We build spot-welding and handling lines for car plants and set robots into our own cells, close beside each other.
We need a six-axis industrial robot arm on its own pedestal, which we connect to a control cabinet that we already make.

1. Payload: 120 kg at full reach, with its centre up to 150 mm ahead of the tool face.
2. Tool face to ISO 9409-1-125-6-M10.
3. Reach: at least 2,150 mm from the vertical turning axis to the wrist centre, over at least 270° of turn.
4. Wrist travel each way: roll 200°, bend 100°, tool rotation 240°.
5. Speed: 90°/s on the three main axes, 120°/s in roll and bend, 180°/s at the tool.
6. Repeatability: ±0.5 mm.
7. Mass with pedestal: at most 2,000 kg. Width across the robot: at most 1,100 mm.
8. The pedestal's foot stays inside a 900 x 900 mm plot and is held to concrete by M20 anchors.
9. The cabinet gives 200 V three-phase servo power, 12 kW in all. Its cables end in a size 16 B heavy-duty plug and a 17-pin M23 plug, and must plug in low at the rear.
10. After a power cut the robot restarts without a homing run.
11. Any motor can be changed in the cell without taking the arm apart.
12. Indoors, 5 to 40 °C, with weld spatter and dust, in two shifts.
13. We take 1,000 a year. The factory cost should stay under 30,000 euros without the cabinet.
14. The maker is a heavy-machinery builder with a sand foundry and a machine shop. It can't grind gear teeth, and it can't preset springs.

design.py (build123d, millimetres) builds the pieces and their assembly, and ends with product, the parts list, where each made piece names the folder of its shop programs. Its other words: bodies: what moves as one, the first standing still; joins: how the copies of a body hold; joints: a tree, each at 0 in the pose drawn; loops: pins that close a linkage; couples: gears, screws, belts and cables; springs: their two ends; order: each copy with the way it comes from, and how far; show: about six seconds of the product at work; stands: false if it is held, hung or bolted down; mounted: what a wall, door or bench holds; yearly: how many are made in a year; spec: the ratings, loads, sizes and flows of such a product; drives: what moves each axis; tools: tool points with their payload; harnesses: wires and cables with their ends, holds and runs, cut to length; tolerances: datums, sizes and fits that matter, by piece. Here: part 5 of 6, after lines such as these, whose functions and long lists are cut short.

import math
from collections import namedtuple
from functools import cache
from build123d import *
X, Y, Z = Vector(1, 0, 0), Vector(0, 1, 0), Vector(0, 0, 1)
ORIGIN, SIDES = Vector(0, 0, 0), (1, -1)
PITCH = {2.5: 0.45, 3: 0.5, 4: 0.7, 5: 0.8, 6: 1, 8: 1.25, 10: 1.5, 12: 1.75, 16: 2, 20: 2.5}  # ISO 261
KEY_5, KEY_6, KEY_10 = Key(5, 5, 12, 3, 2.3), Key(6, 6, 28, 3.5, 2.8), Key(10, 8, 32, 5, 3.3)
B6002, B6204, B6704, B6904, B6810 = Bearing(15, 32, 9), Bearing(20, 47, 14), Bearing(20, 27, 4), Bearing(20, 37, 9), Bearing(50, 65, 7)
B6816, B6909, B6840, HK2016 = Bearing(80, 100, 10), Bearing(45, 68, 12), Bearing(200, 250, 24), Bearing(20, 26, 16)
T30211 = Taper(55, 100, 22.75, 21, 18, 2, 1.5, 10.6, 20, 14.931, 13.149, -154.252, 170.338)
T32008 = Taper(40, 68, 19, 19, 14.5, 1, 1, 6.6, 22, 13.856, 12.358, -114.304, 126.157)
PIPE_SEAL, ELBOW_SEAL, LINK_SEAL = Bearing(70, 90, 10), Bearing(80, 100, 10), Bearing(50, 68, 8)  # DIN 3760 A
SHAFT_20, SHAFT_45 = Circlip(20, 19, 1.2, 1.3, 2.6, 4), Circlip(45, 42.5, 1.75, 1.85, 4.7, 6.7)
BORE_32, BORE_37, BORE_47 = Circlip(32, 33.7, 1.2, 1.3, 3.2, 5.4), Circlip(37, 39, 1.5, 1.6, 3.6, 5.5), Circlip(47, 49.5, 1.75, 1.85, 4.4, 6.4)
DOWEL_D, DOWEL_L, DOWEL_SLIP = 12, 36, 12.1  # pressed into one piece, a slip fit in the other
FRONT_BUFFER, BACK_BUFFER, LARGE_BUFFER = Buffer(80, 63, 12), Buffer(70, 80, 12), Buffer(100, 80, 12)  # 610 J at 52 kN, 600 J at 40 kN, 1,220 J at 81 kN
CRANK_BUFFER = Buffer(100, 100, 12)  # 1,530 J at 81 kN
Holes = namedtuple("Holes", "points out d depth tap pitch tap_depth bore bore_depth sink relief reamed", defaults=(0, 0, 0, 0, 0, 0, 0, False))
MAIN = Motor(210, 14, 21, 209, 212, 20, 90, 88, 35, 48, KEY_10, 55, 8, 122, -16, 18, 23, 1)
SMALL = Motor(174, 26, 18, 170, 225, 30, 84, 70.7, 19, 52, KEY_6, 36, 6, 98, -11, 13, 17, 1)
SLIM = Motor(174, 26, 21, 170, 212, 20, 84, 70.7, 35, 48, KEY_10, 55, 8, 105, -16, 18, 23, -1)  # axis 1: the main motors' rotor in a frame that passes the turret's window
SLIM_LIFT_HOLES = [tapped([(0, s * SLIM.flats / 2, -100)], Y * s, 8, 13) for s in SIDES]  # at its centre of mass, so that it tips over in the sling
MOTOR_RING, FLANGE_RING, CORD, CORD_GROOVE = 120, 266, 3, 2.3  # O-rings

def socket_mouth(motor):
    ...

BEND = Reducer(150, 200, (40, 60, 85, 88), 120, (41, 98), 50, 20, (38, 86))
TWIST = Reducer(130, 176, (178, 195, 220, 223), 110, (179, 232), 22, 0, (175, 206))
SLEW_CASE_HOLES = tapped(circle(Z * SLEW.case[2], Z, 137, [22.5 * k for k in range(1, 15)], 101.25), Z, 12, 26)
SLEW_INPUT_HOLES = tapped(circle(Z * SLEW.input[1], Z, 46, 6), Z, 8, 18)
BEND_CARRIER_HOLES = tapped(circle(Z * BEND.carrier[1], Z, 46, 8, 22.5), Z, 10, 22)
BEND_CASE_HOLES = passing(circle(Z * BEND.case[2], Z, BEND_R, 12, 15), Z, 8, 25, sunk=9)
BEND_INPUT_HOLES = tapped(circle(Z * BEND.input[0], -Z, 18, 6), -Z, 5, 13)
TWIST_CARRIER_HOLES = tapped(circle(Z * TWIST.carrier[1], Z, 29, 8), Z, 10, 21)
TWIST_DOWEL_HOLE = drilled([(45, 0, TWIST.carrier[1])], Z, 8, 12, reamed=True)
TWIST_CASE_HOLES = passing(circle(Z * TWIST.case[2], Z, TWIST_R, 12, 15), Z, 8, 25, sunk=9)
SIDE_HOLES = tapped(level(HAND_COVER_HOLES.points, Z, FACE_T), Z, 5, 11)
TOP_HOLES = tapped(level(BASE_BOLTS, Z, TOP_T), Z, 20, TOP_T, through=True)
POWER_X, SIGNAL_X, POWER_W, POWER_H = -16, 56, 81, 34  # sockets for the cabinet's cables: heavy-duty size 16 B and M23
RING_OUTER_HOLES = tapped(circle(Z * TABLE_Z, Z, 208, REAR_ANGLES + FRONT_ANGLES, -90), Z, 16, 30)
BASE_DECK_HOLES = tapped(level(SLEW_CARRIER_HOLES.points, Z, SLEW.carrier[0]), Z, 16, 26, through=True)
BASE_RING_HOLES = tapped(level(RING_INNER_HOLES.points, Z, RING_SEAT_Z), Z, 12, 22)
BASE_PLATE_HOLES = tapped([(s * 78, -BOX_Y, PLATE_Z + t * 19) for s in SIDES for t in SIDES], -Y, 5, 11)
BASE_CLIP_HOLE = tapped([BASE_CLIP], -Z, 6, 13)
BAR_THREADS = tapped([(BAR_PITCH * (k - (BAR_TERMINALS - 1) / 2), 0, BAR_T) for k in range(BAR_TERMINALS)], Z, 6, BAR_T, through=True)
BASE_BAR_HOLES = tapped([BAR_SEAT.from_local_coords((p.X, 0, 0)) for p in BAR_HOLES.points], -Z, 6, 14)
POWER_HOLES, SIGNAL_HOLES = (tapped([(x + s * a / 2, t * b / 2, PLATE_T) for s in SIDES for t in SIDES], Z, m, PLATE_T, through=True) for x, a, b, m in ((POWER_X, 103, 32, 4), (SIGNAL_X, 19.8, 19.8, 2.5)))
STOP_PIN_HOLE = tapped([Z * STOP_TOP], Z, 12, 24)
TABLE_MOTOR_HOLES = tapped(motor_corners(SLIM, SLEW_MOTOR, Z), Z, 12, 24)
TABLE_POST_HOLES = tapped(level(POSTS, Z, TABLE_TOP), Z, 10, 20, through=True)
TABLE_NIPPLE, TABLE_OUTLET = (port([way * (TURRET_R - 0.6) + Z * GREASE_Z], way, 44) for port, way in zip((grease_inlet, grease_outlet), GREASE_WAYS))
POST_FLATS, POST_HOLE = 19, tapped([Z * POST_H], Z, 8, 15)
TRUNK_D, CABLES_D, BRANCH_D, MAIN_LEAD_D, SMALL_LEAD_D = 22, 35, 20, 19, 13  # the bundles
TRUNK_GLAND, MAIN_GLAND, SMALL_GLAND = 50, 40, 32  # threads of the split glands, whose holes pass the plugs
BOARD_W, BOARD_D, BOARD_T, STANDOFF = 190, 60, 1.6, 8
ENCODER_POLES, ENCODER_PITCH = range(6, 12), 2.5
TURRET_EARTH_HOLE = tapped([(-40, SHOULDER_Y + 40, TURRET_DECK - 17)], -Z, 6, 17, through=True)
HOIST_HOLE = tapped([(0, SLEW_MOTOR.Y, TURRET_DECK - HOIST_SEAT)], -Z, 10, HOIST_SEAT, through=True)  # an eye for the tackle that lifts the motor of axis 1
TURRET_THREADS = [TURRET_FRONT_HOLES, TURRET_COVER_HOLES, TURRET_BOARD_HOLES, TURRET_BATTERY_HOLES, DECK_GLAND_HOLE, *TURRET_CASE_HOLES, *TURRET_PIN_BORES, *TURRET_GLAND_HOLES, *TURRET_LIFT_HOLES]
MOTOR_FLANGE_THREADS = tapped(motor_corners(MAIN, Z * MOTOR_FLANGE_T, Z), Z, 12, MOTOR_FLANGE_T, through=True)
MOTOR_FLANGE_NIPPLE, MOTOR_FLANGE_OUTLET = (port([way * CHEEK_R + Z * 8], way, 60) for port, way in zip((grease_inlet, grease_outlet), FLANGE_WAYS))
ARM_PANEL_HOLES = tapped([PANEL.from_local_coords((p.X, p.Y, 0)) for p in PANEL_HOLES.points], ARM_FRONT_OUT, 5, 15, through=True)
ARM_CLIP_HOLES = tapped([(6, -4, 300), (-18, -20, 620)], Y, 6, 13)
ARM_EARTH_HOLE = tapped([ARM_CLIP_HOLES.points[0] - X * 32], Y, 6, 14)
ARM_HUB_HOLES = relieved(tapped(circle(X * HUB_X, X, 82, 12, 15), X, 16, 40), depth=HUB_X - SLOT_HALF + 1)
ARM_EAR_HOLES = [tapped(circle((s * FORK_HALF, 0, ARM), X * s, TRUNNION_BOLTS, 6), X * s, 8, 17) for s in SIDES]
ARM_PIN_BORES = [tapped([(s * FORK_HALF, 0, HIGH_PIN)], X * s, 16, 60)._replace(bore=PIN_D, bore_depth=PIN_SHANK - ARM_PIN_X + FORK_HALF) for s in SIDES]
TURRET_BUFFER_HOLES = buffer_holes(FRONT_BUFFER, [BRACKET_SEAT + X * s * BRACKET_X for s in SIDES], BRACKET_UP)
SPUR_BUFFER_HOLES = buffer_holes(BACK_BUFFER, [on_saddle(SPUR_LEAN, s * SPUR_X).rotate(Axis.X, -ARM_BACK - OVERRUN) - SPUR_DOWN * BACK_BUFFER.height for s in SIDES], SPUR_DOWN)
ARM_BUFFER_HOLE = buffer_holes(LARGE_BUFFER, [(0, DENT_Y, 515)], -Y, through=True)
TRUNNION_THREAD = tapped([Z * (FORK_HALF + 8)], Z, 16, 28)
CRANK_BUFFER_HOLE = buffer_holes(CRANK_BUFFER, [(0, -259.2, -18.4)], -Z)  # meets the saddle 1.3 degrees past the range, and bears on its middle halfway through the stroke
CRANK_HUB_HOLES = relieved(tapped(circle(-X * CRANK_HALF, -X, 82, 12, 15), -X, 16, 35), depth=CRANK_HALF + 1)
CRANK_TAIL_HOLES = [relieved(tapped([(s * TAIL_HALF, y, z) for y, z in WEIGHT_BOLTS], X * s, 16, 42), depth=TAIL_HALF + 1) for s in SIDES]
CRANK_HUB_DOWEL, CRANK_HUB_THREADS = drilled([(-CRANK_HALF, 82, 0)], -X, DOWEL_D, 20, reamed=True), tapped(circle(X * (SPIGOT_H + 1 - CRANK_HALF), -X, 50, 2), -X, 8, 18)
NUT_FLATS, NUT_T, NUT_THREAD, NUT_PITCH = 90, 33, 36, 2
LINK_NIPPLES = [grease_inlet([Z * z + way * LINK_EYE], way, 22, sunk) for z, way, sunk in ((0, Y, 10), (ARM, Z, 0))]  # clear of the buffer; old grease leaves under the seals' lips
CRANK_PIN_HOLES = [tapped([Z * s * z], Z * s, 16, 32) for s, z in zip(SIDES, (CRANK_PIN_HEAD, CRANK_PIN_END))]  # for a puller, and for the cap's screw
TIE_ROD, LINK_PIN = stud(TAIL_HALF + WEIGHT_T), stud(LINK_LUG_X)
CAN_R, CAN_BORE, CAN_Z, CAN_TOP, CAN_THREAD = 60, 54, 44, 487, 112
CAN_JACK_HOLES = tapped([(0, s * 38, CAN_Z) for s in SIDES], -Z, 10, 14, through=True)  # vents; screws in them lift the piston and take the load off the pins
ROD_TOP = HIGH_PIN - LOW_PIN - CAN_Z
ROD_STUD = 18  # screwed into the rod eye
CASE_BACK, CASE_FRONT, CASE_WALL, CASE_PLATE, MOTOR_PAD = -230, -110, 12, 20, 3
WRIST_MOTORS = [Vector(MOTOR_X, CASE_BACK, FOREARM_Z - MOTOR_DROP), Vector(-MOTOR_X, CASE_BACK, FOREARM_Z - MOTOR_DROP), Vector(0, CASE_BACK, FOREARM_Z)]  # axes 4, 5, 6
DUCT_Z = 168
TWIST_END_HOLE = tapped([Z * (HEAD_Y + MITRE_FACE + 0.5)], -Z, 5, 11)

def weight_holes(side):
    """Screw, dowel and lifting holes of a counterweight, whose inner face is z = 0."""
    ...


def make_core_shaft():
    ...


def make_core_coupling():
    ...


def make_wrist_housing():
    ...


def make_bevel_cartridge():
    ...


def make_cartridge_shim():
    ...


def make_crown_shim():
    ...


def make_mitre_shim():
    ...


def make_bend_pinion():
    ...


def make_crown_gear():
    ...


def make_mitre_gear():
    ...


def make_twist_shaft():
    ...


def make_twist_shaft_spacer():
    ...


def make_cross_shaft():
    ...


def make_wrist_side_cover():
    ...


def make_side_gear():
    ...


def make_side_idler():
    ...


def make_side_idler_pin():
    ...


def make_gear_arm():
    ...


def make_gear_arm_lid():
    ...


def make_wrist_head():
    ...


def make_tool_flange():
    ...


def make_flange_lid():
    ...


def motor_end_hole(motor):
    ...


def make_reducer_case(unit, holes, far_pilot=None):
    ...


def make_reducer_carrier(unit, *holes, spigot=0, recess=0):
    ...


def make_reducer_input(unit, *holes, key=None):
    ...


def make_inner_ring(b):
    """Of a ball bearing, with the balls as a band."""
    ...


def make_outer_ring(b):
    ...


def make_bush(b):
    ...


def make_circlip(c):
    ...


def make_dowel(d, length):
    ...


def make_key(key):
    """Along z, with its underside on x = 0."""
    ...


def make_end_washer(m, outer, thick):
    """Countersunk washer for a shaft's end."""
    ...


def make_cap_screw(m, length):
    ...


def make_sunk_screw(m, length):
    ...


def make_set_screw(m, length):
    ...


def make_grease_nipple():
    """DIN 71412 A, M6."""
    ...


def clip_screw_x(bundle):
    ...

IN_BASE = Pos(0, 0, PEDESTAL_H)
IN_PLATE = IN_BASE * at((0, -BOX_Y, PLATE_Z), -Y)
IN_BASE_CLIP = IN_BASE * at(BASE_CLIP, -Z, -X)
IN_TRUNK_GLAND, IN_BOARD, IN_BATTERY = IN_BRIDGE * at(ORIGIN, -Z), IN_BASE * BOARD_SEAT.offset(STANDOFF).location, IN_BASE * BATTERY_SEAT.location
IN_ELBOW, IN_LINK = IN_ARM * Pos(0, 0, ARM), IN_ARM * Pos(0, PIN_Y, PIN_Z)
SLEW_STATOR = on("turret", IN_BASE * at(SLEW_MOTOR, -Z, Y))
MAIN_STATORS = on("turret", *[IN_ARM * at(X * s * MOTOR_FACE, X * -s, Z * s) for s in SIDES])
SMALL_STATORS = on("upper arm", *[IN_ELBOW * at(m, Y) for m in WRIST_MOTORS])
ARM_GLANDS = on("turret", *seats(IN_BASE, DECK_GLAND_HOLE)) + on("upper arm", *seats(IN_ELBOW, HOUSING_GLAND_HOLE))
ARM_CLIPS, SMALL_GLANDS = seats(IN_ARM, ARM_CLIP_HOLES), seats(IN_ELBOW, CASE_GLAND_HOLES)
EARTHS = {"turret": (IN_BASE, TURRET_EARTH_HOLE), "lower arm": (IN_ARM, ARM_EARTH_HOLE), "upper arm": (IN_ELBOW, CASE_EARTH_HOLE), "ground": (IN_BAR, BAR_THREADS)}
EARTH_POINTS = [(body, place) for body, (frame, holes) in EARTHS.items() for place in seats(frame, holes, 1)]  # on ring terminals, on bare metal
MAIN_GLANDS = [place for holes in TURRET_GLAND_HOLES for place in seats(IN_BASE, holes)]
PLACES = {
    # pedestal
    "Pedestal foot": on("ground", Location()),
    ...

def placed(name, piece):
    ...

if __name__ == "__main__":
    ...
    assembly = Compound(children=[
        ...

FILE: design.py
        *placed("Core shaft", make_core_shaft()),  # Core shaft
        *placed("Core coupling", make_core_coupling()),  # Core coupling
        *placed("Core key", make_key(KEY_6)),  # Core key
        *placed("Core set screw, thread lock", make_set_screw(5, 5)),  # Core set screw, thread lock
        *placed("Wrist housing", make_wrist_housing()),  # Wrist housing
        *placed("Bevel cartridge", make_bevel_cartridge()),  # Bevel cartridge
        *placed("Cartridge shim", make_cartridge_shim()),  # Cartridge shim
        *placed("Cartridge screw", make_cap_screw(6, 25)),  # Cartridge screw
        *placed("Bend pinion", make_bend_pinion()),  # Bend pinion
        *placed("Pinion bearing inner ring", make_inner_ring(B6909)),  # Pinion bearing inner ring
        *placed("Pinion bearing outer ring", make_outer_ring(B6909)),  # Pinion bearing outer ring
        *placed("Pinion circlip", make_circlip(SHAFT_45)),  # Pinion circlip
        *placed("Crown gear", make_crown_gear()),  # Crown gear
        *placed("Crown shim", make_crown_shim()),  # Crown shim
        *placed("Crown gear screw, thread lock", make_sunk_screw(5, 20)),  # Crown gear screw, thread lock
        *placed("Bend reducer case", make_reducer_case(BEND, BEND_CASE_HOLES)),  # Bend reducer case
        *placed("Bend reducer carrier", make_reducer_carrier(BEND, BEND_CARRIER_HOLES)),  # Bend reducer carrier
        *placed("Bend reducer input", make_reducer_input(BEND, BEND_INPUT_HOLES)),  # Bend reducer input
        *placed("Bend case screw", make_cap_screw(8, 35)),  # Bend case screw
        *placed("Twist shaft", make_twist_shaft()),  # Twist shaft
        *placed("Needle bearing", make_bush(HK2016)),  # Needle bearing
        *placed("Twist shaft bearing inner ring", make_inner_ring(B6904)),  # Twist shaft bearing inner ring
        *placed("Twist shaft bearing outer ring", make_outer_ring(B6904)),  # Twist shaft bearing outer ring
        *placed("Twist shaft circlip", make_circlip(SHAFT_20)),  # Twist shaft circlip
        *placed("Twist shaft spacer", make_twist_shaft_spacer()),  # Twist shaft spacer
        *placed("Pinion bore circlip", make_circlip(BORE_37)),  # Pinion bore circlip
        *placed("Mitre gear", make_mitre_gear()),  # Mitre gear
        *placed("Mitre shim", make_mitre_shim()),  # Mitre shim
        *placed("Gear key", make_key(KEY_5)),  # Gear key
        *placed("Shaft washer", make_end_washer(5, 20, 3.3)),  # Shaft washer
        *placed("Shaft washer screw, thread lock", make_sunk_screw(5, 12)),  # Shaft washer screw, thread lock
        *placed("Cross shaft", make_cross_shaft()),  # Cross shaft
        *placed("Cross bearing inner ring", make_inner_ring(B6002)),  # Cross bearing inner ring
        *placed("Cross bearing outer ring", make_outer_ring(B6002)),  # Cross bearing outer ring
        *placed("Wrist side cover", make_wrist_side_cover()),  # Wrist side cover
        *placed("Side cover screw", make_cap_screw(8, 35)),  # Side cover screw
        *placed("Gear arm bearing inner ring", make_inner_ring(B6810)),  # Gear arm bearing inner ring
        *placed("Gear arm bearing outer ring", make_outer_ring(B6810)),  # Gear arm bearing outer ring
        *placed("Gear arm", make_gear_arm()),  # Gear arm
        *placed("Gear arm screw", make_cap_screw(8, 35)),  # Gear arm screw
        *placed("Side gear", make_side_gear()),  # Side gear
        *placed("Side idler", make_side_idler()),  # Side idler
        *placed("Side idler circlip", make_circlip(BORE_32)),  # Side idler circlip
        *placed("Side idler pin", make_side_idler_pin()),  # Side idler pin
        *placed("Gear arm lid", make_gear_arm_lid()),  # Gear arm lid
        *placed("Gear arm lid screw, thread lock", make_sunk_screw(4, 12)),  # Gear arm lid screw, thread lock
        *placed("Wrist head", make_wrist_head()),  # Wrist head
        *placed("Wrist head screw, thread lock", make_cap_screw(10, 30)),  # Wrist head screw, thread lock
        *placed("Twist reducer case", make_reducer_case(TWIST, TWIST_CASE_HOLES)),  # Twist reducer case
        *placed("Twist reducer carrier", make_reducer_carrier(TWIST, TWIST_CARRIER_HOLES, TWIST_DOWEL_HOLE)),  # Twist reducer carrier
        *placed("Twist reducer input", make_reducer_input(TWIST, TWIST_END_HOLE)),  # Twist reducer input
        *placed("Twist case screw", make_cap_screw(8, 30)),  # Twist case screw
        *placed("Tool flange", make_tool_flange()),  # Tool flange
        *placed("Tool flange dowel", make_dowel(8, 20)),  # Tool flange dowel
        *placed("Tool flange screw, thread lock", make_cap_screw(10, 25)),  # Tool flange screw, thread lock
        *placed("Flange lid", make_flange_lid()),  # Flange lid
        *placed("Grease nipple", make_grease_nipple()),  # Grease nipple
        *placed("Grease outlet plug", make_set_screw(8, 8)),  # Grease outlet plug
    ])


# ======================================================================== the product
MILD, SHEET, WELDABLE, C45, ALLOY = "mild steel S235", "steel DC01", "structural steel S355", "steel C45", "alloy steel 42CrMo4"
GEAR_STEEL, FREE_CUTTING, BEARING_STEEL = "case-hardening steel 16MnCr5", "free-cutting steel 11SMnPb30", "bearing steel 100Cr6"
IRON, DUCTILE, CAST_ALUMINIUM, ACETAL, BRASS = "cast iron", "ductile iron", "aluminium A356", "acetal (POM)", "brass CW617N"  # A356 comes from the foundry in temper T6
YELLOW, GREY, STEEL, ZINC, BLACKENED, RUBBER = "#f7f00a paint", "#87848e paint", "ground steel", "zinc steel", "blackened steel", "black rubber"
URETHANE = "#f0e020 plastic"
MAIN_UNIT = "AC servo motor 200 V 4.5 kW, 30 N m at stall, 3000 rpm at most, with 35 N m spring brake and absolute encoder"
SLIM_UNIT = "AC servo motor 200 V 4.5 kW, flange 174, 30 N m at stall, 3000 rpm at most, with 35 N m spring brake and absolute encoder"
SMALL_UNIT = "AC servo motor 200 V 2 kW, 8 N m at stall, 3000 rpm at most, with 12 N m spring brake and absolute encoder"
# Reducers and crossed roller rings are ordered to the robot maker's own mounting sizes
SLEW_UNIT = "hollow cycloidal reducer 59:1, 3000 N m, sealed"
SWING_UNIT = "two-stage cycloidal reducer 161:1, 4000 N m, sealed, with input pinion and angular contact main bearings"
ROLL_UNIT = "hollow cycloidal reducer 59:1, 750 N m, sealed, with main bearings"

BEND_UNIT = "cycloidal reducer 29:1, 600 N m, sealed, with main bearings"
TWIST_UNIT = "two-stage cycloidal reducer 81:1, 400 N m, sealed, with main bearings"
SLEW_BEARING = "bolted crossed roller bearing 304 x 450 x 50, sealed, static 480 kN"
ROLL_BEARING_UNIT = "bolted crossed roller bearing 115 x 240 x 28, sealed, static 135 kN"


def threads(tables):
    """From hole tables, and from (male, d, pitch, z from, z to) on the piece's axis."""
    listed = []
    for t in tables:
        if isinstance(t, Holes):
            listed += [{"male": False, "d": t.tap, "pitch": t.pitch, "from": p - t.out * (t.bore_depth + t.relief), "to": p - t.out * t.tap_depth} for p in t.points]
        else:
            listed.append({"male": t[0], "d": t[1], "pitch": t[2], "from": Z * t[3], "to": Z * t[4]})
    return {"threads": listed} if listed else {}


def stud_threads(profile):
    return [(True, NUT_THREAD, NUT_PITCH, s * profile[-1][1], s * profile[-3][1]) for s in SIDES]


def made(folder, material, finish, *tables):
    return {"folder": folder, "material": material, "finish": finish, **threads(tables)}


def bought(name, material, finish, grams, *tables, **more):
    return {"bought": name, "material": material, "finish": finish, "grams": grams, **threads(tables), **more}


def bearing(name, b, grams=None):
    return bought(f"{name}, {b.bore} x {b.outer} x {b.width}", BEARING_STEEL, STEEL, grams or round(0.0023 * (b.outer ** 2 - b.bore ** 2) * b.width))


def seal(b):
    return bought(f"rotary shaft seal {b.bore} x {b.outer} x {b.width}, type A, NBR", "rubber NBR", RUBBER, round(b.outer / 2.5))


def circlip(c, grams):
    kind = "external circlip DIN 471" if c.groove < c.d else "internal circlip DIN 472"
    return bought(f"{kind}, {c.d} x {c.thick}", "spring steel", BLACKENED, grams, flexible=True)


def snap_ring(c, grams):
    kind = "for shafts, SW" if c.groove < c.d else "for bores, SB"
    return bought(f"flat wire snap ring {kind} {c.d} x {c.thick}", "spring steel", BLACKENED, grams, flexible=True)


def gland(m, grams):
    return bought(f"split cable gland M{m} x 1.5 with a slit rubber insert that has a hole for each cable", "PA6", "black plastic", grams, (True, m, 1.5, -14, 0))


def buffer(b):
    return bought(f"urethane stop buffer {b.d} x {b.height}, 90 Shore A, with M{b.stud} stud", "TPU", URETHANE, round(0.0013 * b.d ** 2 * b.height), (True, b.stud, PITCH[b.stud], -15, 0))


def key(k):
    return bought(f"parallel key DIN 6885 A {k.width} x {k.height} x {k.length}", C45, STEEL, round(0.0075 * k.width * k.height * k.length))


def copies(*names):
    """All copies of a piece, or the one that is numbered."""
    return [copy for name in names for copy in ([f"{name}-{n + 1}" for n in range(len(PLACES[name]))] if name in PLACES else [name])]


def some(name, *numbers):
    return [f"{name}-{n}" for n in numbers]


def put(way, travel, *names):
    return {"put": copies(*names), "from": way, "travel": travel}


def group(name, first, *steps):
    return {"group": name, "steps": [{"put": copies(*([first] if isinstance(first, str) else first))}, *steps]}


def own(name, local=Z):
    """A direction of a copy, in the product's frame."""
    piece, _, n = name.rpartition("-")
    place = PLACES[piece][int(n) - 1][1]
    return (place * Pos(local)).position - place.position


def fit(travel, *names):
    """Screws and fittings go in along their own axis."""
    return put(own(copies(*names)[0]), travel, *names)


def swing_in(name, travel):
    """Screws behind a flange come in from the side, then along their holes."""
    return [{"put": [copy], "path": [own(copy) * travel, X * math.copysign(260, place.position.X)]} for copy, (_, place) in zip(copies(name), PLACES[name])]


def lay_key(*names):
    return put(own(names[0], X), 15, *names)


def ports(n):
    return [fit(30, f"Grease nipple-{n}"), fit(30, f"Grease outlet plug-{n}")]


def earth(n, travel):
    return [fit(travel, f"Earth washer-{n}"), fit(travel, f"Earth stud-{n}")]


def rings(name, n=1):
    return [f"{name} inner ring-{n}", f"{name} outer ring-{n}"]


def reducer(name, n=1):
    return [f"{name} reducer {part}-{n}" for part in ("case", "carrier", "input")]


def motor_of(axis):
    """Name and number of the motor of this axis."""
    return ("Slew", 1) if axis == 1 else ("Main", axis - 1) if axis <= 3 else ("Wrist", axis - 3)


def motor(size, n):
    return [f"{size} motor {part}-{n}" for part in ("stator", "rotor", "brake", "encoder")] + [f"{size} encoder cap-{n}"]


def motor_group(axis, *steps):
    size, n = motor_of(axis)
    return group(f"motor {axis}", motor(size, n), fit(70, f"Motor O-ring-{axis}"), lay_key(f"{size} motor key-{n}"), *steps)


def mount_motor(axis):
    size, n = motor_of(axis)
    out = own(f"{size} motor stator-{n}", -Z)
    path = [out * 85, X * WRIST_MOTORS[n - 1].X] if axis in (4, 5) else [out * 320]
    return [{"put": [f"@motor {axis}"], "path": path}, fit(300, *some(f"{size} motor screw, thread lock", *range(4 * n - 3, 4 * n + 1)))]


def keyed_gear(gear, n):
    return [lay_key(f"Gear key-{n}"), put(own(f"Shaft washer-{n}"), 40, gear), fit(30, f"Shaft washer-{n}"), fit(30, f"Shaft washer screw, thread lock-{n}")]


def mitre(n):
    return [put(own(f"Shaft washer-{n}"), 30, f"Mitre shim-{n}"), *keyed_gear(f"Mitre gear-{n}", n)]


def cross_shaft(n):
    return [put(-X, 110, f"Cross shaft-{n}"), put(X, 40, *rings("Cross bearing", 2 * n - 1)), put(-X, 40, *rings("Cross bearing", 2 * n)), *mitre(n + 1)]


def link_bearing(n):
    return [fit(50, f"Link bearing cup-{n}", f"Link bearing cone-{n}"), fit(30, f"Pivot ring-{n}"), put(own(f"Pivot ring-{n}"), 30, f"Link seal-{n}")]


def balancer(n):
    """Its greased springs are closed in a press."""
    return [group(f"can {n}", f"Can end-{n}", put(-Z, 30, f"Balancer eye-{n}"), put(Z, 30, f"Balancer can-{n}")),
            group(f"rod {n}", f"Balancer rod-{n}", put(Z, 30, f"Rod eye-{n}")),
            group(f"can head {n}", f"Can head-{n}", put(Z, 40, f"Rod bush-{n}")),
            group(f"piston {n}", f"Balancer piston-{n}", put(Z, 40, f"Guide tube-{n}")),
            group(f"balancer {n}", f"@rod {n}", put(-Z, 460, f"@can head {n}"), put(-Z, 430, f"Balancer spring-{n}", f"Inner balancer spring-{n}"), put(-Z, 240, f"@piston {n}"),
                  put(-Z, 460, f"@can {n}"), put(X, 90, *some("Eye bush", n, n + 2))),
            {"put": [f"@balancer {n}"], "from": Y, "travel": 420}, fit(130, f"Balancer pin-{n}"), fit(130, f"Balancer pin-{n + 2}")]


# Cap screws are class 12.9 with zinc flake, tightened by torque; in aluminium only to 8 (M6), 20 (M8), 40 (M10) and 60 N m (M12), under half of what strips the thread.
# The threads of posts, buffers, balancer pins, pistons, rod eyes, can heads and pivot nuts take thread lock.
# The bolted faces of the gear rooms that have no O-ring take flange sealant. Clips, split glands and earth studs are closed once the harness is in.
ORDER = [
    group("pedestal", "Pedestal foot", put(Z, 40, "Pedestal face", "Pedestal side"), put(Z, 300, "Pedestal web"), put(Z, 300, "Pedestal rib"), put(Z, 60, "Pedestal top")),
    {"put": ["@pedestal"]}, fit(40, *some("Dowel", 7, 8)),
    group("base", "Base", fit(80, "Base cable clip"), fit(80, "Cable clip screw, thread lock-1"), put(Z, 140, "Cable pipe"),
          fit(80, "Earth bar"), fit(80, "Earth bar screw, thread lock"), *[fit(80, *copies(name)[3:]) for name in ("Earth washer", "Earth stud")]),
    put(Z, 50, "@base"), fit(240, "Base screw"),
    put(Z, 180, *reducer("Slew")), fit(200, "Slew carrier screw"), put(Z, 130, "Slew inner ring", "Slew outer ring"), fit(150, "Inner ring screw"),
    put(Z, 80, "Centre gear"), fit(80, "Centre gear screw, thread lock"),
    put(Z, 80, "Turntable"), put(Z, 30, "Pipe seal"), put(Z, 200, "Pipe liner"), fit(100, "Slew case screw", "Outer ring screw", *some("Dowel", 9, 10)), *ports(1),
    motor_group(1, fit(60, "Slew pinion"), fit(20, "Slew pinion washer"), fit(30, "Slew pinion screw, thread lock")), *mount_motor(1),
    fit(280, "Bridge post"),
    group("bridge", "Cable bridge", fit(30, "Trunk cable gland"), fit(30, "Trunk gland nut")),
    put(Z, 40, "@bridge"), fit(40, "Bridge screw, thread lock"),
    group("slew stop", "Slew stop pin", put(-Z, 60, "Slew stop buffer")),
    group("turret", "Turret", fit(440, "Arm cable gland-1"), *earth(1, 560), fit(560, "Hoist eye, thread lock"), fit(160, "Board standoff"), {"put": copies("Junction board"), "path": [Y * 20, X * 30, Y * 140]}, fit(160, "Board screw"),
          fit(80, "Stop buffer"), fit(60, "Main cable gland-1"), fit(60, "Main cable gland-2"),
          put(-Z, 90, "@slew stop"), fit(50, "Slew stop screw, thread lock")),
    put(Z, 560, "@turret"), fit(130, "Turret rear screw"), fit(90, "Turret front screw"),
    group("crank", "Crank", fit(80, "Crank stop buffer"), fit(40, *some("Dowel", 1, 2)), fit(40, *some("Dowel", 3, 4))),
    group("lower arm", "Lower arm", fit(150, "Arm cable clip"), fit(150, *some("Cable clip screw, thread lock", 2, 3)), *earth(2, 150),
          fit(80, "Large stop buffer-1"), fit(40, "Tall stop buffer"), put(-Y, 460, "@crank"), fit(90, "Dowel-11"), fit(90, "Crank shaft"), fit(90, "Crank shaft screw, thread lock"), fit(50, *rings("Arm bearing"))),
    put(Z, 420, "@lower arm"),
    fit(200, *reducer("Swing", 1)), fit(200, "Arm hub screw"), fit(200, *reducer("Swing", 2)), fit(260, "Crank hub screw"),
    *[step for n in (1, 2) for step in (fit(30, f"Flange O-ring-{n}"), fit(30, f"Motor flange-{n}"), fit(80, *some("Motor flange screw", *range(12 * n - 11, 12 * n + 1))), *ports(n + 1), motor_group(n + 1), *mount_motor(n + 1))],
    # the wrist, on the bench
    group("twist shaft", "Twist shaft", *mitre(1)),
    group("bend pinion", "Bend pinion", put(Y, 30, "Needle bearing"), put(-Y, 230, *rings("Pinion bearing", 1))),
    group("cartridge", "Bevel cartridge", put(-Y, 30, *rings("Pinion bearing", 2)), put(Y, 230, "@bend pinion"), fit(70, "Pinion circlip"), put(Y, 310, "@twist shaft"),
          fit(70, "Twist shaft circlip-1"), fit(70, *rings("Twist shaft bearing")), fit(70, "Pinion bore circlip", "Twist shaft spacer"), fit(70, "Twist shaft circlip-2"), lay_key("Tube key-3"), lay_key("Core key-3")),
    group("bend reducer", reducer("Bend"), put(-X, 30, "Crown shim"), put(-X, 30, "Crown gear"), fit(40, "Crown gear screw, thread lock")),
    group("side cover", "Wrist side cover", *cross_shaft(1), lay_key("Gear key-5")),
    group("twist reducer", reducer("Twist"), *mitre(4)),
    group("head", "Wrist head", *ports(8), put(Y, 60, "@twist reducer"), fit(60, "Twist case screw", "Tool flange dowel"), fit(30, "Tool flange"), fit(60, "Tool flange screw, thread lock"), fit(20, "Flange lid")),
    group("side idler", "Side idler", fit(20, *rings("Cross bearing", 5)), fit(20, "Side idler circlip")),
    group("gear arm", "Gear arm", *ports(7), put(X, 20, *rings("Gear arm bearing")), fit(40, "Side idler pin"), fit(30, "Shaft washer-8"), fit(30, "Shaft washer screw, thread lock-8"),
          *cross_shaft(2), {"put": ["Gear key-6"], "path": [own("Gear key-6", X) * 4, X * -30]}),
    group("wrist", "Wrist housing", put(-Y, 30, "Cartridge shim"), put(-Y, 230, "@cartridge"), fit(140, "Cartridge screw"), put(X, 80, "@bend reducer"), fit(70, "Bend case screw"), put(-X, 90, "@side cover"), fit(80, "Side cover screw"),
          *ports(6), put(X, 260, "@head"), fit(60, "Wrist head screw, thread lock"), put(-X, 120, "@gear arm"), fit(60, "Gear arm screw"), *keyed_gear("Side gear-1", 5)[1:], *keyed_gear("Side gear-2", 6)[1:],
          put(-X, 30, "@side idler"), fit(30, "Shaft washer-7"), fit(30, "Shaft washer screw, thread lock-7"), fit(20, "Gear arm lid"), fit(20, "Gear arm lid screw, thread lock"),
          fit(120, "Wrist neck dowel"), put(-Y, 140, *rings("Roll bearing")), fit(120, "Front roll flange"), fit(120, "Wrist neck screw, thread lock")),
    # the forearm is built onto the roll reducer, and the wrist goes on last
    group("roll tube", "Roll tube", put(-Y, 30, "Rear roll flange"), put(Y, 30, "Roll spline")),
    group("arm tube", "Arm tube", put(-Y, 40, "Tube flange-1"), put(Y, 40, "Tube flange-2")),
    group("steady", "Steady carrier", *[put(way, 30, *part) for n, way in ((1, -Y), (2, Y)) for part in (rings("Steady bearing", n), some("Steady O-ring", n))]),
    group("core shaft", "Core shaft", put(Y, 650, "Steady circlip-1"), put(Y, 650, "@steady"), put(Y, 650, "Steady circlip-2"),
          lay_key(*some("Core key", 1, 2)), put(-Y, 60, "Core coupling-1"), put(Y, 60, "Core coupling-2"), fit(15, "Core set screw, thread lock")),
    group("bend tube", "Bend tube", lay_key("Tube key-2"), put(Y, 60, "Tube coupling"), fit(15, "Tube set screw, thread lock-2")),
    group("elbow housing", "Elbow housing", fit(220, "Arm cable gland-2"), fit(30, *some("Grease nipple", 9, 10)), fit(40, *some("Dowel", 5, 6)),
          *[step for n in (1, 2) for step in (fit(60, f"Elbow end cap-{n}"), fit(60, f"Elbow bearing cup-{n}", f"Elbow bearing cone-{n}"), put(own(f"Elbow end cap-{n}"), 40, f"Elbow seal-{n}"))]),
    *[group(f"idler {n}", f"Idler gear-{n}", fit(30, *rings("Idler bearing", n)), fit(30, f"Idler circlip-{n}")) for n in (1, 2)],
    group("gear case", "Gear case", fit(140, "Idler pin"), fit(30, *some("Gear washer", 5, 6)), fit(30, *some("Gear washer screw, thread lock", 5, 6)),
          put(Y, 110, "Idler spacer-1"), put(Y, 110, "@idler 1"), put(Y, 110, "@idler 2"), put(Y, 110, "Idler spacer-2"), fit(80, *some("Gear washer", 3, 4)),
          fit(80, *some("Gear washer screw, thread lock", 3, 4)), *ports(4), *ports(5), *earth(3, 120), fit(40, "Wrist cable gland")),
    *[motor_group(n + 3, fit(60, f"Wrist pinion-{n}"), fit(40, f"Gear washer-{n}"), fit(50, f"Gear washer screw, thread lock-{n}")) for n in (1, 2)], motor_group(6),
    group("roll drive", reducer("Roll"), put(Y, 30, "@roll tube"), fit(120, "Roll carrier screw"), put(-Y, 30, "Roll wheel"), fit(70, "Roll wheel screw, thread lock"),
          put(Y, 1360, "@bend tube"), put(-Y, 70, "Tube collar"), put(-Y, 70, *rings("Wheel bearing")), put(-Y, 70, "Wheel snap ring"), lay_key("Tube key-1"),
          put(-Y, 70, "Bend wheel"), fit(40, "Tube set screw, thread lock-1")),
    group("upper arm", "@elbow housing", put(Y, 330, "@roll drive"), put(Y, 1160, "@arm tube"), *swing_in("Tube root screw", 75), put(-Y, 140, "@gear case"), fit(160, "Gear case screw"),
          *mount_motor(6), put(Y, 1360, "@core shaft"), put(Y, 120, "@wrist"), *swing_in("Tube end screw", 50)),
    put(Z, 240, "@upper arm"),
    *[step for n in (1, 2) for step in (fit(150, f"Elbow trunnion-{n}"), *[put(own(half, X), 130, half) for half in some("Trunnion shim", 2 * n - 1, 2 * n)],
                                        fit(40, *some("Trunnion screw, thread lock", *range(6 * n - 5, 6 * n + 1))), fit(40, f"Elbow cap-{n}"), fit(50, f"Elbow cap screw, thread lock-{n}"))],
    group("link", "Link", fit(30, "Grease nipple-11"), fit(30, "Grease nipple-12"),
          *link_bearing(1), *link_bearing(3), put(-X, 100, *some("Pivot shim", 1, 3)), put(-X, 100, "Cone spacer"), put(-X, 60, *some("Pivot shim", 2, 4)), *link_bearing(2), *link_bearing(4)),
    put(X, 80, "Right counterweight"), fit(120, *some("Counterweight screw", 1, 2, 3, 4)), put(-X, 130, "Tie spacer"), put(-X, 80, "Left counterweight"), fit(120, *some("Counterweight screw", 5, 6, 7, 8)),
    fit(320, "Tie rod"), fit(60, "Pivot nut-1"), fit(60, "Pivot nut-2"),
    {"put": ["@link"], "turn": {"at": IN_LINK.position, "axis": X, "angle": 15}, "path": [Y.rotate(Axis.X, 50) * 90, X * 200]},
    group("crank pin", "Crank pin", lay_key("Crank pin key-1")), put(X, 220, "@crank pin"), fit(90, "Crank pin cap"), fit(90, "Crank pin screw, thread lock"),
    fit(260, "Link pin"), fit(80, "Lug sleeve"), fit(60, "Pivot nut-3"), fit(60, "Pivot nut-4"), *mount_motor(4), *mount_motor(5),
    *balancer(1), *balancer(2),
    group("connector plate", "Connector plate", fit(40, "Power socket", "Signal socket"), fit(30, "Power socket screw", "Signal socket screw")),
    put(-Y, 40, "@connector plate"), fit(40, "Connector plate screw"), fit(30, "Battery box"), fit(30, "Battery box screw"),
    *[step for n in (1, 2) for step in (fit(30, f"Hand hole cover-{n}"), fit(30, *some("Hand hole cover screw", *range(4 * n - 3, 4 * n + 1))))],
    fit(30, "Arm cover"), fit(30, "Arm cover screw, thread lock"), fit(30, "Cover gasket"), fit(30, "Turret cover"), fit(50, "Turret cover screw, thread lock"),
]


def joined(how, first, second):
    """Copy by copy, or all of the first to the one second."""
    a, b = (copies(*([names] if isinstance(names, str) else names)) for names in (first, second))
    return [[one, other, how] for one, other in zip(a, b * len(a) if len(b) == 1 else b)]


JOINS = [
    # MAG fillet welds, but full-penetration butt welds on the arm tube, with a sealing run from inside; the tubes are welded in a fixture that holds their flanges square and in line
    *joined("weld", ["Pedestal face", "Pedestal side", "Pedestal web", "Pedestal rib"], "Pedestal foot"), *joined("weld", ["Pedestal face", "Pedestal side", "Pedestal web"], "Pedestal top"), *joined("weld", "Pedestal rib", "Pedestal web"),
    *joined("weld", "Tube flange", "Arm tube"), *joined("weld", ["Rear roll flange", "Roll spline"], "Roll tube"),
    *joined("weld", "Balancer can", "Can end"), *joined("weld", "Balancer eye", "Can end"),
    # sealant under the lid, retaining compound on the pipe and the guide tubes
    *joined("glue", "Flange lid", "Tool flange"), *joined("glue", "Cable pipe", "Base"), *joined("glue", "Guide tube", "Balancer piston"),
    *joined("rests", "Pipe liner", "Cable pipe"),
    # bearings, bushes, seals and pins
    *joined("press", "Slew stop buffer", "Slew stop pin"), *joined("press", "Pipe seal", "Turntable"),
    *joined("press", "Arm bearing inner ring", "Crank shaft"),  # the outer ring floats
    *joined("press", ["Elbow bearing cup", "Elbow seal", "Elbow end cap", *some("Dowel", 5, 6)], "Elbow housing"),
    *joined("press", ["Link bearing cup", "Link seal"], "Link"), *joined("press", some("Dowel", 1, 2, 3, 4, 11), "Crank"),
    *joined("press", some("Dowel", 7, 8), "Pedestal top"), *joined("press", some("Dowel", 9, 10), "Turntable"), *joined("press", "Tool flange dowel", "Twist reducer carrier"),
    *joined("press", "Rod bush", "Can head"), *joined("press", "Eye bush", "Balancer eye"),
    *joined("press", "Idler pin", "Gear case"), *joined("press", "Idler bearing outer ring", "Idler gear"),
    *joined("press", "Wheel bearing inner ring", "Bend wheel"), *joined("press", "Wheel bearing outer ring", "Roll wheel"), *joined("press", "Steady bearing outer ring", "Steady carrier"),
    *joined("press", ["Pinion bearing inner ring-1", "Needle bearing"], "Bend pinion"), *joined("press", "Pinion bearing outer ring-2", "Bevel cartridge"), *joined("press", "Wrist neck dowel", "Wrist housing"),
    *joined("press", [*some("Cross bearing outer ring", 1, 2), "Gear arm bearing inner ring"], "Wrist side cover"),
    *joined("press", [*some("Cross bearing outer ring", 3, 4), "Gear arm bearing outer ring", "Side idler pin"], "Gear arm"), *joined("press", "Cross bearing outer ring-5", "Side idler"),
]


def point(frame, *local):
    return (frame * Pos(*local)).position


def hinge(name, parent, moves, frame, axis, **more):
    return {"name": name, "type": "hinge", "on": parent, "moves": moves, "at": frame.position, "axis": axis, **more}


def spins(body, parent, frame, axis):
    return hinge(body, parent, body, frame, axis)


def geared(follows, drive, follower, driver, *between):
    return {"follows": follows, "drive": drive, "ratio": -driver.teeth / follower.teeth, "between": between}


def reduced(follows, drive, ratio, name, output, n=1):
    return {"follows": follows, "drive": drive, "ratio": ratio, "between": [f"{name} reducer input-{n}", f"{name} reducer {output}-{n}"], "unit": True}


def dowelled(face, centring, holes):
    return {"datums": [face, centring], "features": [{"at": p - holes.out * 7, "size": "H7", "position": 0.03} for p in holes.points]}


def drive(axis, rated, peak, speed, **more):
    size, n = motor_of(axis)
    return {"joint": f"axis {axis}", "by": motor(size, n)[:2], "rated": rated, "peak": peak, "speed": speed, "brake": True, **more}


# Supplies, all but the last from the controller's cabinet, which is left out with its amplifiers and stop button:
#   3 x 200 V from six servo amplifiers, 24 A (axes 1 to 3; at 1.1 N m/A that is 4250 N m at the shoulder) and 7.3 A (axes 4 to 6) without end: power socket > a sheathed, screened servo cable > U, V and W of each motor
#   24 V, 1 A each from six brake outputs, which the stop button cuts together with the amplifiers: power socket > each motor's power plug
#   5 V, 0.6 A and six serial encoder pairs: signal socket > trunk cable > junction board > one cable to each encoder; all are twisted pairs, and their screens run through
#   6 V from the battery box > resettable fuse and diode on the junction board > the encoders' turn counters
# Earth: the power socket's leading contact > the earth bar on the base > the leading contact of each motor plug, and a stud each on turret, lower arm and upper arm.
def above_base(x, y, z):
    return point(IN_BASE, x, y, z)


def way_of(frame, local):
    return point(frame, *local) - frame.position


def motor_plugs(axis):
    (size, n), unit = motor_of(axis), (SLIM, MAIN, MAIN, SMALL, SMALL, SMALL)[axis - 1]
    frame = (SLEW_STATOR + MAIN_STATORS + SMALL_STATORS)[axis - 1][1]
    return {f"{kind} {axis}": {"on": f"{size} motor stator-{n}", "by": plug, "at": point(frame, x, unit.socket_y, socket_mouth(unit)), "out": way_of(frame, Z * unit.plugs), **({"exit": Y} if unit is MAIN else {}),
                               **({"mm2": 6} if plug.startswith("M23") else {})}  # with the crimp contacts for 4 to 6 mm2
            for kind, plug, x in (("power", f"M{unit.power_d} 6", unit.power_x), ("encoder", "M12 8", unit.signal_x))}


def socket_pins(copy, by, x, names, rows, pitch):
    columns = math.ceil(len(names) / rows)
    pins = {str(name): point(IN_PLATE, x + pitch * (k // rows - (columns - 1) / 2), pitch * (k % rows - (rows - 1) / 2), -16) for k, name in enumerate(names)}
    return {"on": copy, "by": by, "at": point(IN_PLATE, x, 0, -16), "out": Y, "pins": pins}


def grip(copy, frame, *local, along=Z):
    return {"by": copy, "at": point(frame, *local), "along": way_of(frame, along)}


def clip(copy, frame, bundle):
    return grip(copy, frame, clip_screw_x(bundle), 0, bundle / 2 + 2.5, along=Y)


def sleeved(*via):
    return {"via": list(via), "cover": "braid"}


def earth_end(body, out):
    (frame, holes), stud = EARTHS[body], [owner for owner, _ in EARTH_POINTS].index(body) + 1
    pins = {str(n): point(frame, *p) for n, p in enumerate(holes.points, 1)}
    return {"on": f"Earth stud-{stud}", "by": "ring M6", "at": sum(pins.values(), ORIGIN) / len(pins), "out": out, "row": way_of(frame, holes.out), "pins": pins}


def encoder_nets(axis):
    return ["+5V", "GND", f"SD{axis}P", f"SD{axis}N", "SCREEN", "VBAT"]


def trunk_nets():
    """The two rows of the trunk's plug; the wires of each pair lie side by side."""
    return [net for wire, supply in ((2, "+5V"), (3, "GND")) for net in (supply, supply, *[encoder_nets(axis)[wire] for axis in AXES], "SCREEN")]


def flex(size, colour):
    return f"{size} mm2 flex PTFE 600 V {colour}"


def motor_cores(axis):
    """Net, pin of the motor's plug, mm2, colour, amps."""
    size, amps = (6, 24) if axis <= 3 else (1, 7.3)
    return [(f"U{axis}", 1, size, "red", amps), (f"V{axis}", 2, size, "white", amps), (f"W{axis}", 6, size, "black", amps),
            (f"BRAKE+{axis}", 4, 0.5, "brown", 1), (f"BRAKE-{axis}", 5, 0.5, "blue", 1), ("PE", 3, size, "green-yellow", 0)]


def motor_wires(axis):
    """The cores of a servo cable, from the base up to where its sheath begins."""
    starts = [f"power.{5 * axis - 4 + n}" for n in range(5)] + [f"earth bar.{axis + 1}"]
    return [[net, start, f"sheaths.{6 * axis - 6 + pin}", flex(size, colour), amps] for start, (net, pin, size, colour, amps) in zip(starts, motor_cores(axis))]


def servo_cable(axis):
    """Its screen lies on the metal shell of the motor's plug."""
    cores = motor_cores(axis)
    return {"kind": f"4x{cores[0][2]}+2x0.5 screened PTFE 600 V robot cable", "from": "sheaths", "to": f"power {axis}",
            "cores": [[net, str(6 * axis - 6 + pin), str(pin), f"{colour} {size} mm2", amps] for net, pin, size, colour, amps in cores]}


def screened(start, end, pairs, nets):
    """The drain wire of the screen has a pin of its own, and lies on the metal shell of a round plug."""
    cores = [[nets[pin - 1], str(pin), str(pin), colour, 0.3] for pins, colours in zip(pairs, PAIR_COLOURS) for pin, colour in zip(pins, colours)]
    drain = str(nets.index("SCREEN") + 1)
    return {"kind": f"{len(pairs)}x2x0.14 screened twisted pair robot cable", "from": start, "to": end, "cores": [*cores, ["SCREEN", drain, drain, "clear", 0]]}


AXES = range(1, 7)
PAIR_COLOURS = [("white", "brown"), ("green", "yellow"), ("grey", "pink"), ("blue", "red"), ("black", "violet"),
                ("grey-pink", "red-blue"), ("white-green", "brown-green"), ("white-yellow", "yellow-brown")]  # DIN 47100
TRUNK_PAIRS, ENCODER_PAIRS = [(pin, pin + 9) for pin in range(1, 9)], [(1, 2), (3, 4), (6,)]  # the pins that share a twisted pair
# The harness is made and tested on the bench with all its plugs. It goes in through the turret's window, and its inserts then clip into the two sockets.
HARNESSES = [{
    "name": "Arm harness", "after": "Balancer pin-4",
    "ends": {"power": socket_pins("Power socket-1", "ferrule", POWER_X, [*range(1, 31), "PE"], 3, 7), "signal": socket_pins("Signal socket-1", "solder", SIGNAL_X, range(1, 18), 4, 3),
             **{name: plug for axis in AXES for name, plug in motor_plugs(axis).items()},
             **{f"board {axis}": {"board": "Junction board-1", "ref": f"J{axis}", "keyed": f"the only plug with {poles} poles"} for axis, poles in zip(AXES, ENCODER_POLES)},
             "board trunk": {"board": "Junction board-1", "ref": "J7"}, "board battery": {"board": "Junction board-1", "ref": "J8"},
             "battery": {"on": "Battery box-1", "by": "JST XH 2", "at": IN_BATTERY.position, "out": X, "row": Y},
             "sheaths": {"body": "turret", "by": "strip", "at": point(IN_TRUNK_GLAND, 0, 0, 36), "along": Z},
             "earth bar": {**earth_end("ground", -X), "on": "Earth bar-1"}, **{f"{body} earth": earth_end(body, out) for body, out in zip(EARTHS, (-Y, Z, -X))}},
    "holds": {"base clip": clip("Base cable clip-1", IN_BASE_CLIP, TRUNK_D), "bridge": grip("Trunk cable gland-1", IN_TRUNK_GLAND, 0, 0, 17),
              "deck": grip("Arm cable gland-1", ARM_GLANDS[0][1], 0, 0, 17), "elbow": grip("Arm cable gland-2", ARM_GLANDS[1][1], 0, 0, 17),
              **{f"arm clip {n}": clip(f"Arm cable clip-{n}", frame, BRANCH_D) for n, frame in enumerate(ARM_CLIPS, 1)},
              **{f"gland {n + 1}": grip(f"Main cable gland-{n}", frame, 0, 0, 17) for n, frame in enumerate(MAIN_GLANDS, 1)},
              **{f"gland {n + 3}": grip(f"Wrist cable gland-{n}", frame, 0, 0, 17) for n, frame in enumerate(SMALL_GLANDS, 1)},
              "fork": {"at": above_base(0, 44, 674), "along": (0, 1, 0.9)}, "board fork": {"at": above_base(-160, 235, 600), "along": -Z},
              "horn fork": {"at": above_base(-178, 300, 812), "along": (0, 1, 1)}, "wrist fork": {"at": point(IN_ELBOW, 0, CASE_FRONT + 5, DUCT_Z), "along": -Y}},
    "runs": [sleeved("power", 240, "base clip"), ["signal", 250, "base clip"], sleeved("base clip", 270, above_base(40, -170, 40), above_base(60, -100, 40), "earth bar"),
             ["fork", 235, "turret earth"], ["arm clip 1", 120, "lower arm earth"], ["wrist fork", 125, "upper arm earth"],
             # Along axis 1, shut in by pedestal, pipe and turret, the cores hang loose in an insulating sleeve, so that each twists by itself.
             {"via": ["base clip", 650, above_base(0, -50, 44), above_base(0, 4, 105), above_base(0, 0, 300), "sheaths"], "cover": "sleeve"}, ["sheaths", 19, "bridge"], sleeved("bridge", 117, "fork"),
             sleeved("fork", 335, above_base(-50, 115, 710), above_base(-135, 210, 680), "board fork"),
             *[["board fork", length, f"board {end}"] for end, length in zip((*AXES, "trunk", "battery"), (260, 235, 210, 185, 155, 125, 180, 100))],
             sleeved("fork", 265, above_base(45, 85, 685), above_base(100, 135, 620), "power 1"),
             ["fork", 325, above_base(45, 105, 690), above_base(102, 168, 610), "encoder 1"],
             sleeved("fork", 670, above_base(30, 130, 715), above_base(160, 220, 735), above_base(178, 300, 812), above_base(165, 425, 910), "gland 2"),
             sleeved("fork", 395, above_base(-30, 130, 715), above_base(-160, 220, 735), "horn fork", 270, above_base(-165, 425, 910), "gland 3"), ["horn fork", 185, "battery"],
             sleeved("fork", 245, above_base(15, 140, 700), "deck", 490, "arm clip 1", 335, "arm clip 2", 378, "elbow", 140, "wrist fork"),
             *[sleeved("wrist fork", 245, point(IN_ELBOW, s * 90, -155, 155), f"gland {axis}") for axis, s in zip((4, 5), SIDES)], sleeved("wrist fork", 165, "gland 6"),
             *[[f"gland {axis}", length, f"power {axis}"] for axis, length in zip(AXES[1:], (220, 225, 110, 110, 110))],
             *[[f"gland {axis}", length, f"encoder {axis}"] for axis, length in zip(AXES[1:], (240, 235, 125, 125, 125))]],
    "wires": [["PE", "power.PE", "earth bar.1", flex(6, "green-yellow")],
              *[["PE", f"earth bar.{n}", f"{body} earth.1", flex(size, "green-yellow")] for n, (body, size) in enumerate(zip(EARTHS, (6, 2.5, 2.5)), 8)],
              *[wire for axis in AXES for wire in motor_wires(axis)],
              ["BAT", "battery.1", "board battery.1", "AWG24 PTFE 600 V red", 0.01], ["GND", "battery.2", "board battery.2", "AWG24 PTFE 600 V black", 0.01]],
    "cables": [*[servo_cable(axis) for axis in AXES], screened("signal", "board trunk", TRUNK_PAIRS, trunk_nets()), *[screened(f"board {axis}", f"encoder {axis}", ENCODER_PAIRS, encoder_nets(axis)) for axis in AXES]],
}]

product = {
    "name": "Six-axis industrial robot arm with parallel link, 120 kg payload",
    "yearly": 1000,
    "pieces": {
        # pedestal
        "Pedestal foot": made("pedestal_foot", MILD, GREY),
        "Pedestal face": made("pedestal_face", MILD, GREY),
        "Pedestal side": made("pedestal_side", MILD, GREY, SIDE_HOLES),
        "Pedestal web": made("pedestal_web", MILD, GREY),
        "Pedestal rib": made("pedestal_rib", MILD, GREY),
        "Pedestal top": made("pedestal_top", MILD, GREY, TOP_HOLES),
        "Hand hole cover": made("hand_hole_cover", MILD, GREY),
        "Hand hole cover screw": {"bought": "ISO10642 M5x12", "finish": ZINC},
        # base and axis 1
        "Base": made("base", IRON, YELLOW, BASE_DECK_HOLES, BASE_RING_HOLES, BASE_PLATE_HOLES, BASE_CLIP_HOLE, BASE_BAR_HOLES),
        "Base screw": {"bought": "ISO4762 M20x70", "finish": ZINC},
        "Connector plate": made("connector_plate", MILD, YELLOW, POWER_HOLES, SIGNAL_HOLES),
        "Connector plate screw": {"bought": "ISO4762 M5x12", "finish": ZINC},
        "Power socket": bought("heavy-duty bulkhead socket, size 16 B, modular, 400 V, crimp contacts 9 x 40 A and 24 x 10 A, leading earth contact", "aluminium", YELLOW, 240),
        "Signal socket": bought("M23 flange socket, 17 pins, 60 V 7 A", "zinc", YELLOW, 50),
        "Power socket screw": {"bought": "ISO4762 M4x8", "finish": ZINC},
        "Signal socket screw": {"bought": "ISO4762 M2.5x6", "finish": ZINC},
        "Earth bar": made("earth_bar", BRASS, "tin", BAR_THREADS),
        "Earth bar screw, thread lock": {"bought": "ISO4762 M6x20", "finish": ZINC},
        "Earth stud": {"bought": "ISO4762 M6x12", "finish": ZINC},
        "Earth washer": bought("spring lock washer M6, DIN 127 B, 6.1 x 11.8 x 1.6", "spring steel", ZINC, 0.9),
        "Base cable clip": bought("P-clip 22 mm, rubber-lined steel, M6", "steel", ZINC, 18),
        "Slew reducer case": bought(SLEW_UNIT, "steel", STEEL, 20000, SLEW_CASE_HOLES),
        "Slew reducer carrier": bought(SLEW_UNIT, "steel", BLACKENED, 16000),
        "Slew reducer input": bought(SLEW_UNIT, "steel", STEEL, 3500, SLEW_INPUT_HOLES),
        "Slew carrier screw": {"bought": "ISO4762 M16x100", "finish": ZINC},
        "Slew inner ring": bought(SLEW_BEARING, BEARING_STEEL, STEEL, 11000),
        "Slew outer ring": bought(SLEW_BEARING, BEARING_STEEL, STEEL, 17000, RING_OUTER_HOLES),
        "Inner ring screw": {"bought": "ISO4762 M12x50", "finish": ZINC},
        "Slew stop buffer": bought("urethane buffer sleeve 39 x 60 x 50, 90 Shore A", "TPU", URETHANE, 98),
        "Slew stop pin": made("slew_stop_pin", WELDABLE, YELLOW, STOP_PIN_HOLE),
        "Slew stop screw, thread lock": {"bought": "ISO4762 M12x35", "finish": YELLOW},
        "Cable pipe": made("cable_pipe", C45, STEEL),
        "Pipe liner": made("pipe_liner", ACETAL, "white plastic"),
        "Centre gear": made("centre_gear", GEAR_STEEL, STEEL),
        "Centre gear screw, thread lock": {"bought": "ISO4762 M8x30", "finish": ZINC},
        "Turntable": made("turntable", IRON, YELLOW, TABLE_MOTOR_HOLES, TABLE_POST_HOLES, TABLE_NIPPLE, TABLE_OUTLET),
        "Pipe seal": seal(PIPE_SEAL),
        "Slew case screw": {"bought": "ISO4762 M12x60", "finish": ZINC},
        "Outer ring screw": {"bought": "ISO4762 M16x60", "finish": ZINC},
        "Slew pinion": made("slew_pinion", GEAR_STEEL, STEEL),
        "Slew pinion washer": bought("countersunk shaft end washer M8 x 45", "steel", BLACKENED, 55),
        "Slew pinion screw, thread lock": {"bought": "ISO10642 M8x20", "finish": ZINC},
        "Slew motor stator": bought(SLIM_UNIT, "steel", "#1c1c22 paint", 15000, *SLIM_LIFT_HOLES),
        "Slew motor rotor": bought(SLIM_UNIT, "steel", STEEL, 7000, motor_end_hole(SLIM)),
        "Slew motor brake": bought(SLIM_UNIT, "steel", ZINC, 3500),
        "Slew motor encoder": bought(SLIM_UNIT, "aluminium", "black plastic", 350),
        "Slew encoder cap": bought(SLIM_UNIT, "PBT-GF30", "#b01410 plastic", 200),
        "Slew motor key": key(KEY_10),
        "Slew motor screw, thread lock": {"bought": "ISO4762 M12x40", "finish": ZINC},
        # motors of axes 2 and 3
        "Main motor stator": bought(MAIN_UNIT, "steel", "#1c1c22 paint", 22000),
        "Main motor rotor": bought(MAIN_UNIT, "steel", STEEL, 7000, motor_end_hole(MAIN)),
        "Main motor brake": bought(MAIN_UNIT, "steel", ZINC, 3500),
        "Main motor encoder": bought(MAIN_UNIT, "aluminium", "black plastic", 350),
        "Main encoder cap": bought(MAIN_UNIT, "PBT-GF30", "#b01410 plastic", 200),
        "Main motor key": key(KEY_10),
        "Main motor screw, thread lock": {"bought": "ISO4762 M12x35", "finish": ZINC},
        "Motor O-ring": {"bought": f"ORING {MOTOR_RING}x{CORD}", "material": "rubber NBR"},
        # inside the turret
        "Bridge post": made("bridge_post", FREE_CUTTING, ZINC, POST_HOLE, (True, 10, 1.5, -15, -3)),
        "Cable bridge": made("cable_bridge", MILD, ZINC),
        "Bridge screw, thread lock": {"bought": "ISO4762 M8x16", "finish": ZINC},
        "Trunk cable gland": gland(TRUNK_GLAND, 80),
        "Trunk gland nut": bought("gland lock nut M50 x 1.5", "PA6", "black plastic", 9, (False, TRUNK_GLAND, 1.5, 0, 7)),
        "Arm cable gland": gland(SMALL_GLAND, 32),
        "Board standoff": bought("hexagon standoff M3 x 8, male and female", "brass", "brass", 2, (True, 3, 0.5, -6, 0), (False, 3, 0.5, STANDOFF, 1)),
        "Junction board": made("junction_board", "FR4", "green plastic"),
        "Board screw": {"bought": "ISO4762 M3x6", "finish": ZINC},
        "Battery box": bought("battery box with lid, JST XH socket in its back and 4 alkaline AA cells, 6 V, for encoder backup", "ABS", "black plastic", 125),
        "Battery box screw": {"bought": "ISO4762 M3x8", "finish": ZINC},
        "Hoist eye, thread lock": bought("eye bolt DIN580 M10, 230 kg, steel C15E, zinc-plated", "steel", ZINC, 110, (True, 10, 1.5, -17, 0)),
        # turret and shoulder
        "Turret": made("turret", DUCTILE, YELLOW, TURRET_EARTH_HOLE, HOIST_HOLE, TURRET_BUFFER_HOLES, *TURRET_THREADS),
        "Turret rear screw": {"bought": "ISO4762 M16x100", "finish": ZINC},
        "Turret front screw": {"bought": "ISO4762 M16x60", "finish": ZINC},
        "Cover gasket": made("cover_gasket", "rubber NBR", RUBBER),
        "Turret cover": made("turret_cover", MILD, YELLOW),
        "Turret cover screw, thread lock": {"bought": "ISO4762 M16x30", "finish": ZINC},
        "Main cable gland": gland(MAIN_GLAND, 50),
        "Stop buffer": buffer(FRONT_BUFFER),
        "Tall stop buffer": buffer(BACK_BUFFER),
        "Large stop buffer": buffer(LARGE_BUFFER),
        "Crank stop buffer": buffer(CRANK_BUFFER),
        "Swing reducer case": bought(SWING_UNIT, "steel", YELLOW, 18000),
        "Swing reducer carrier": bought(SWING_UNIT, "steel", BLACKENED, 26000),
        "Swing reducer input": bought(SWING_UNIT, "steel", STEEL, 1500),
        "Arm hub screw": {"bought": "ISO4762 M16x150", "finish": ZINC},
        "Crank hub screw": {"bought": "ISO4762 M16x200", "finish": ZINC},
        "Flange O-ring": {"bought": f"ORING {FLANGE_RING}x{CORD}", "material": "rubber NBR"},
        "Motor flange": made("motor_flange", MILD, YELLOW, MOTOR_FLANGE_THREADS, MOTOR_FLANGE_NIPPLE, MOTOR_FLANGE_OUTLET),
        "Motor flange screw": {"bought": "ISO4762 M16x60", "finish": ZINC},

        # lower arm and elbow
        "Lower arm": made("lower_arm", DUCTILE, YELLOW, ARM_HUB_HOLES, ARM_PANEL_HOLES, ARM_CLIP_HOLES, ARM_EARTH_HOLE, ARM_BUFFER_HOLE, SPUR_BUFFER_HOLES, *ARM_EAR_HOLES, *ARM_PIN_BORES),
        "Arm bearing inner ring": bearing("ball bearing 61840-2RS", B6840),
        "Arm bearing outer ring": bearing("ball bearing 61840-2RS", B6840),
        "Arm cover": made("arm_cover", MILD, YELLOW),
        "Arm cover screw, thread lock": {"bought": "ISO10642 M5x12", "finish": YELLOW},
        "Arm cable clip": bought("P-clip 20 mm, rubber-lined steel, M6", "steel", ZINC, 17),
        "Cable clip screw, thread lock": {"bought": "ISO4762 M6x12", "finish": ZINC},
        "Elbow trunnion": made("elbow_trunnion", ALLOY, STEEL, TRUNNION_THREAD),
        "Trunnion shim": made("trunnion_shim", SHEET, STEEL),
        "Trunnion screw, thread lock": {"bought": "ISO10642 M8x20", "finish": ZINC},
        "Elbow bearing cup": bearing("taper roller bearing 30211", T30211, 231),
        "Elbow bearing cone": bearing("taper roller bearing 30211", T30211, 469),
        "Elbow seal": seal(ELBOW_SEAL),
        "Elbow end cap": bought("sealing end cap VK 90 x 8, NBR on steel", "rubber NBR", RUBBER, 60),
        "Elbow cap": made("elbow_cap", C45, BLACKENED),
        "Elbow cap screw, thread lock": {"bought": "ISO4762 M16x30", "finish": BLACKENED},
        # crank and link
        "Crank": made("crank", DUCTILE, YELLOW, CRANK_HUB_HOLES, CRANK_HUB_THREADS, CRANK_BUFFER_HOLE, *CRANK_TAIL_HOLES),
        "Crank shaft": made("crank_shaft", C45, STEEL),
        "Crank shaft screw, thread lock": {"bought": "ISO4762 M8x60", "finish": ZINC},
        "Right counterweight": made("right_counterweight", MILD, YELLOW, weight_holes(1)[2]),
        "Left counterweight": made("left_counterweight", MILD, YELLOW, weight_holes(-1)[2]),
        "Counterweight screw": {"bought": "ISO4762 M16x90", "finish": ZINC},
        "Dowel": {"bought": f"ISO2338 {DOWEL_D}x{DOWEL_L}"},
        "Tie rod": made("tie_rod", C45, ZINC, *stud_threads(TIE_ROD)),
        "Tie spacer": made("tie_spacer", MILD, YELLOW),
        "Link": made("link", DUCTILE, YELLOW, *LINK_NIPPLES),
        "Crank pin": made("crank_pin", ALLOY, STEEL, *CRANK_PIN_HOLES),
        "Crank pin key": key(KEY_6),
        "Crank pin cap": made("crank_pin_cap", C45, STEEL),
        "Crank pin screw, thread lock": {"bought": "ISO4762 M16x40", "finish": ZINC},
        "Link pin": made("link_pin", ALLOY, ZINC, *stud_threads(LINK_PIN)),
        "Lug sleeve": made("lug_sleeve", C45, STEEL),
        "Link bearing cup": bearing("taper roller bearing 32008", T32008, 89),
        "Link bearing cone": bearing("taper roller bearing 32008", T32008, 181),
        "Link seal": seal(LINK_SEAL),
        "Pivot shim": bought("shim ring 40 x 50 x 0.5, steel, DIN 988", "steel", STEEL, 2.8),
        "Cone spacer": made("cone_spacer", C45, STEEL),
        "Pivot ring": made("pivot_ring", C45, STEEL),
        "Pivot nut": made("pivot_nut", C45, ZINC, (False, NUT_THREAD, NUT_PITCH, 0, NUT_T)),
        # balancers
        "Balancer can": made("balancer_can", WELDABLE, YELLOW, (False, CAN_THREAD, 2, CAN_TOP, 470)),
        "Can end": made("can_end", WELDABLE, YELLOW, CAN_JACK_HOLES),
        "Can head": made("can_head", C45, YELLOW, (True, CAN_THREAD, 2, 470, 483)),
        "Rod bush": bought("wrapped composite bush 25 x 28 x 25", "bronze", "bronze", 22),
        "Balancer spring": made("balancer_spring", "spring steel", BLACKENED),
        "Inner balancer spring": made("inner_balancer_spring", "spring steel", BLACKENED),
        "Balancer rod": made("balancer_rod", C45, "chrome", (True, 20, 1.5, 61, 80), (True, 16, 1.5, ROD_TOP + ROD_STUD, ROD_TOP + 3)),
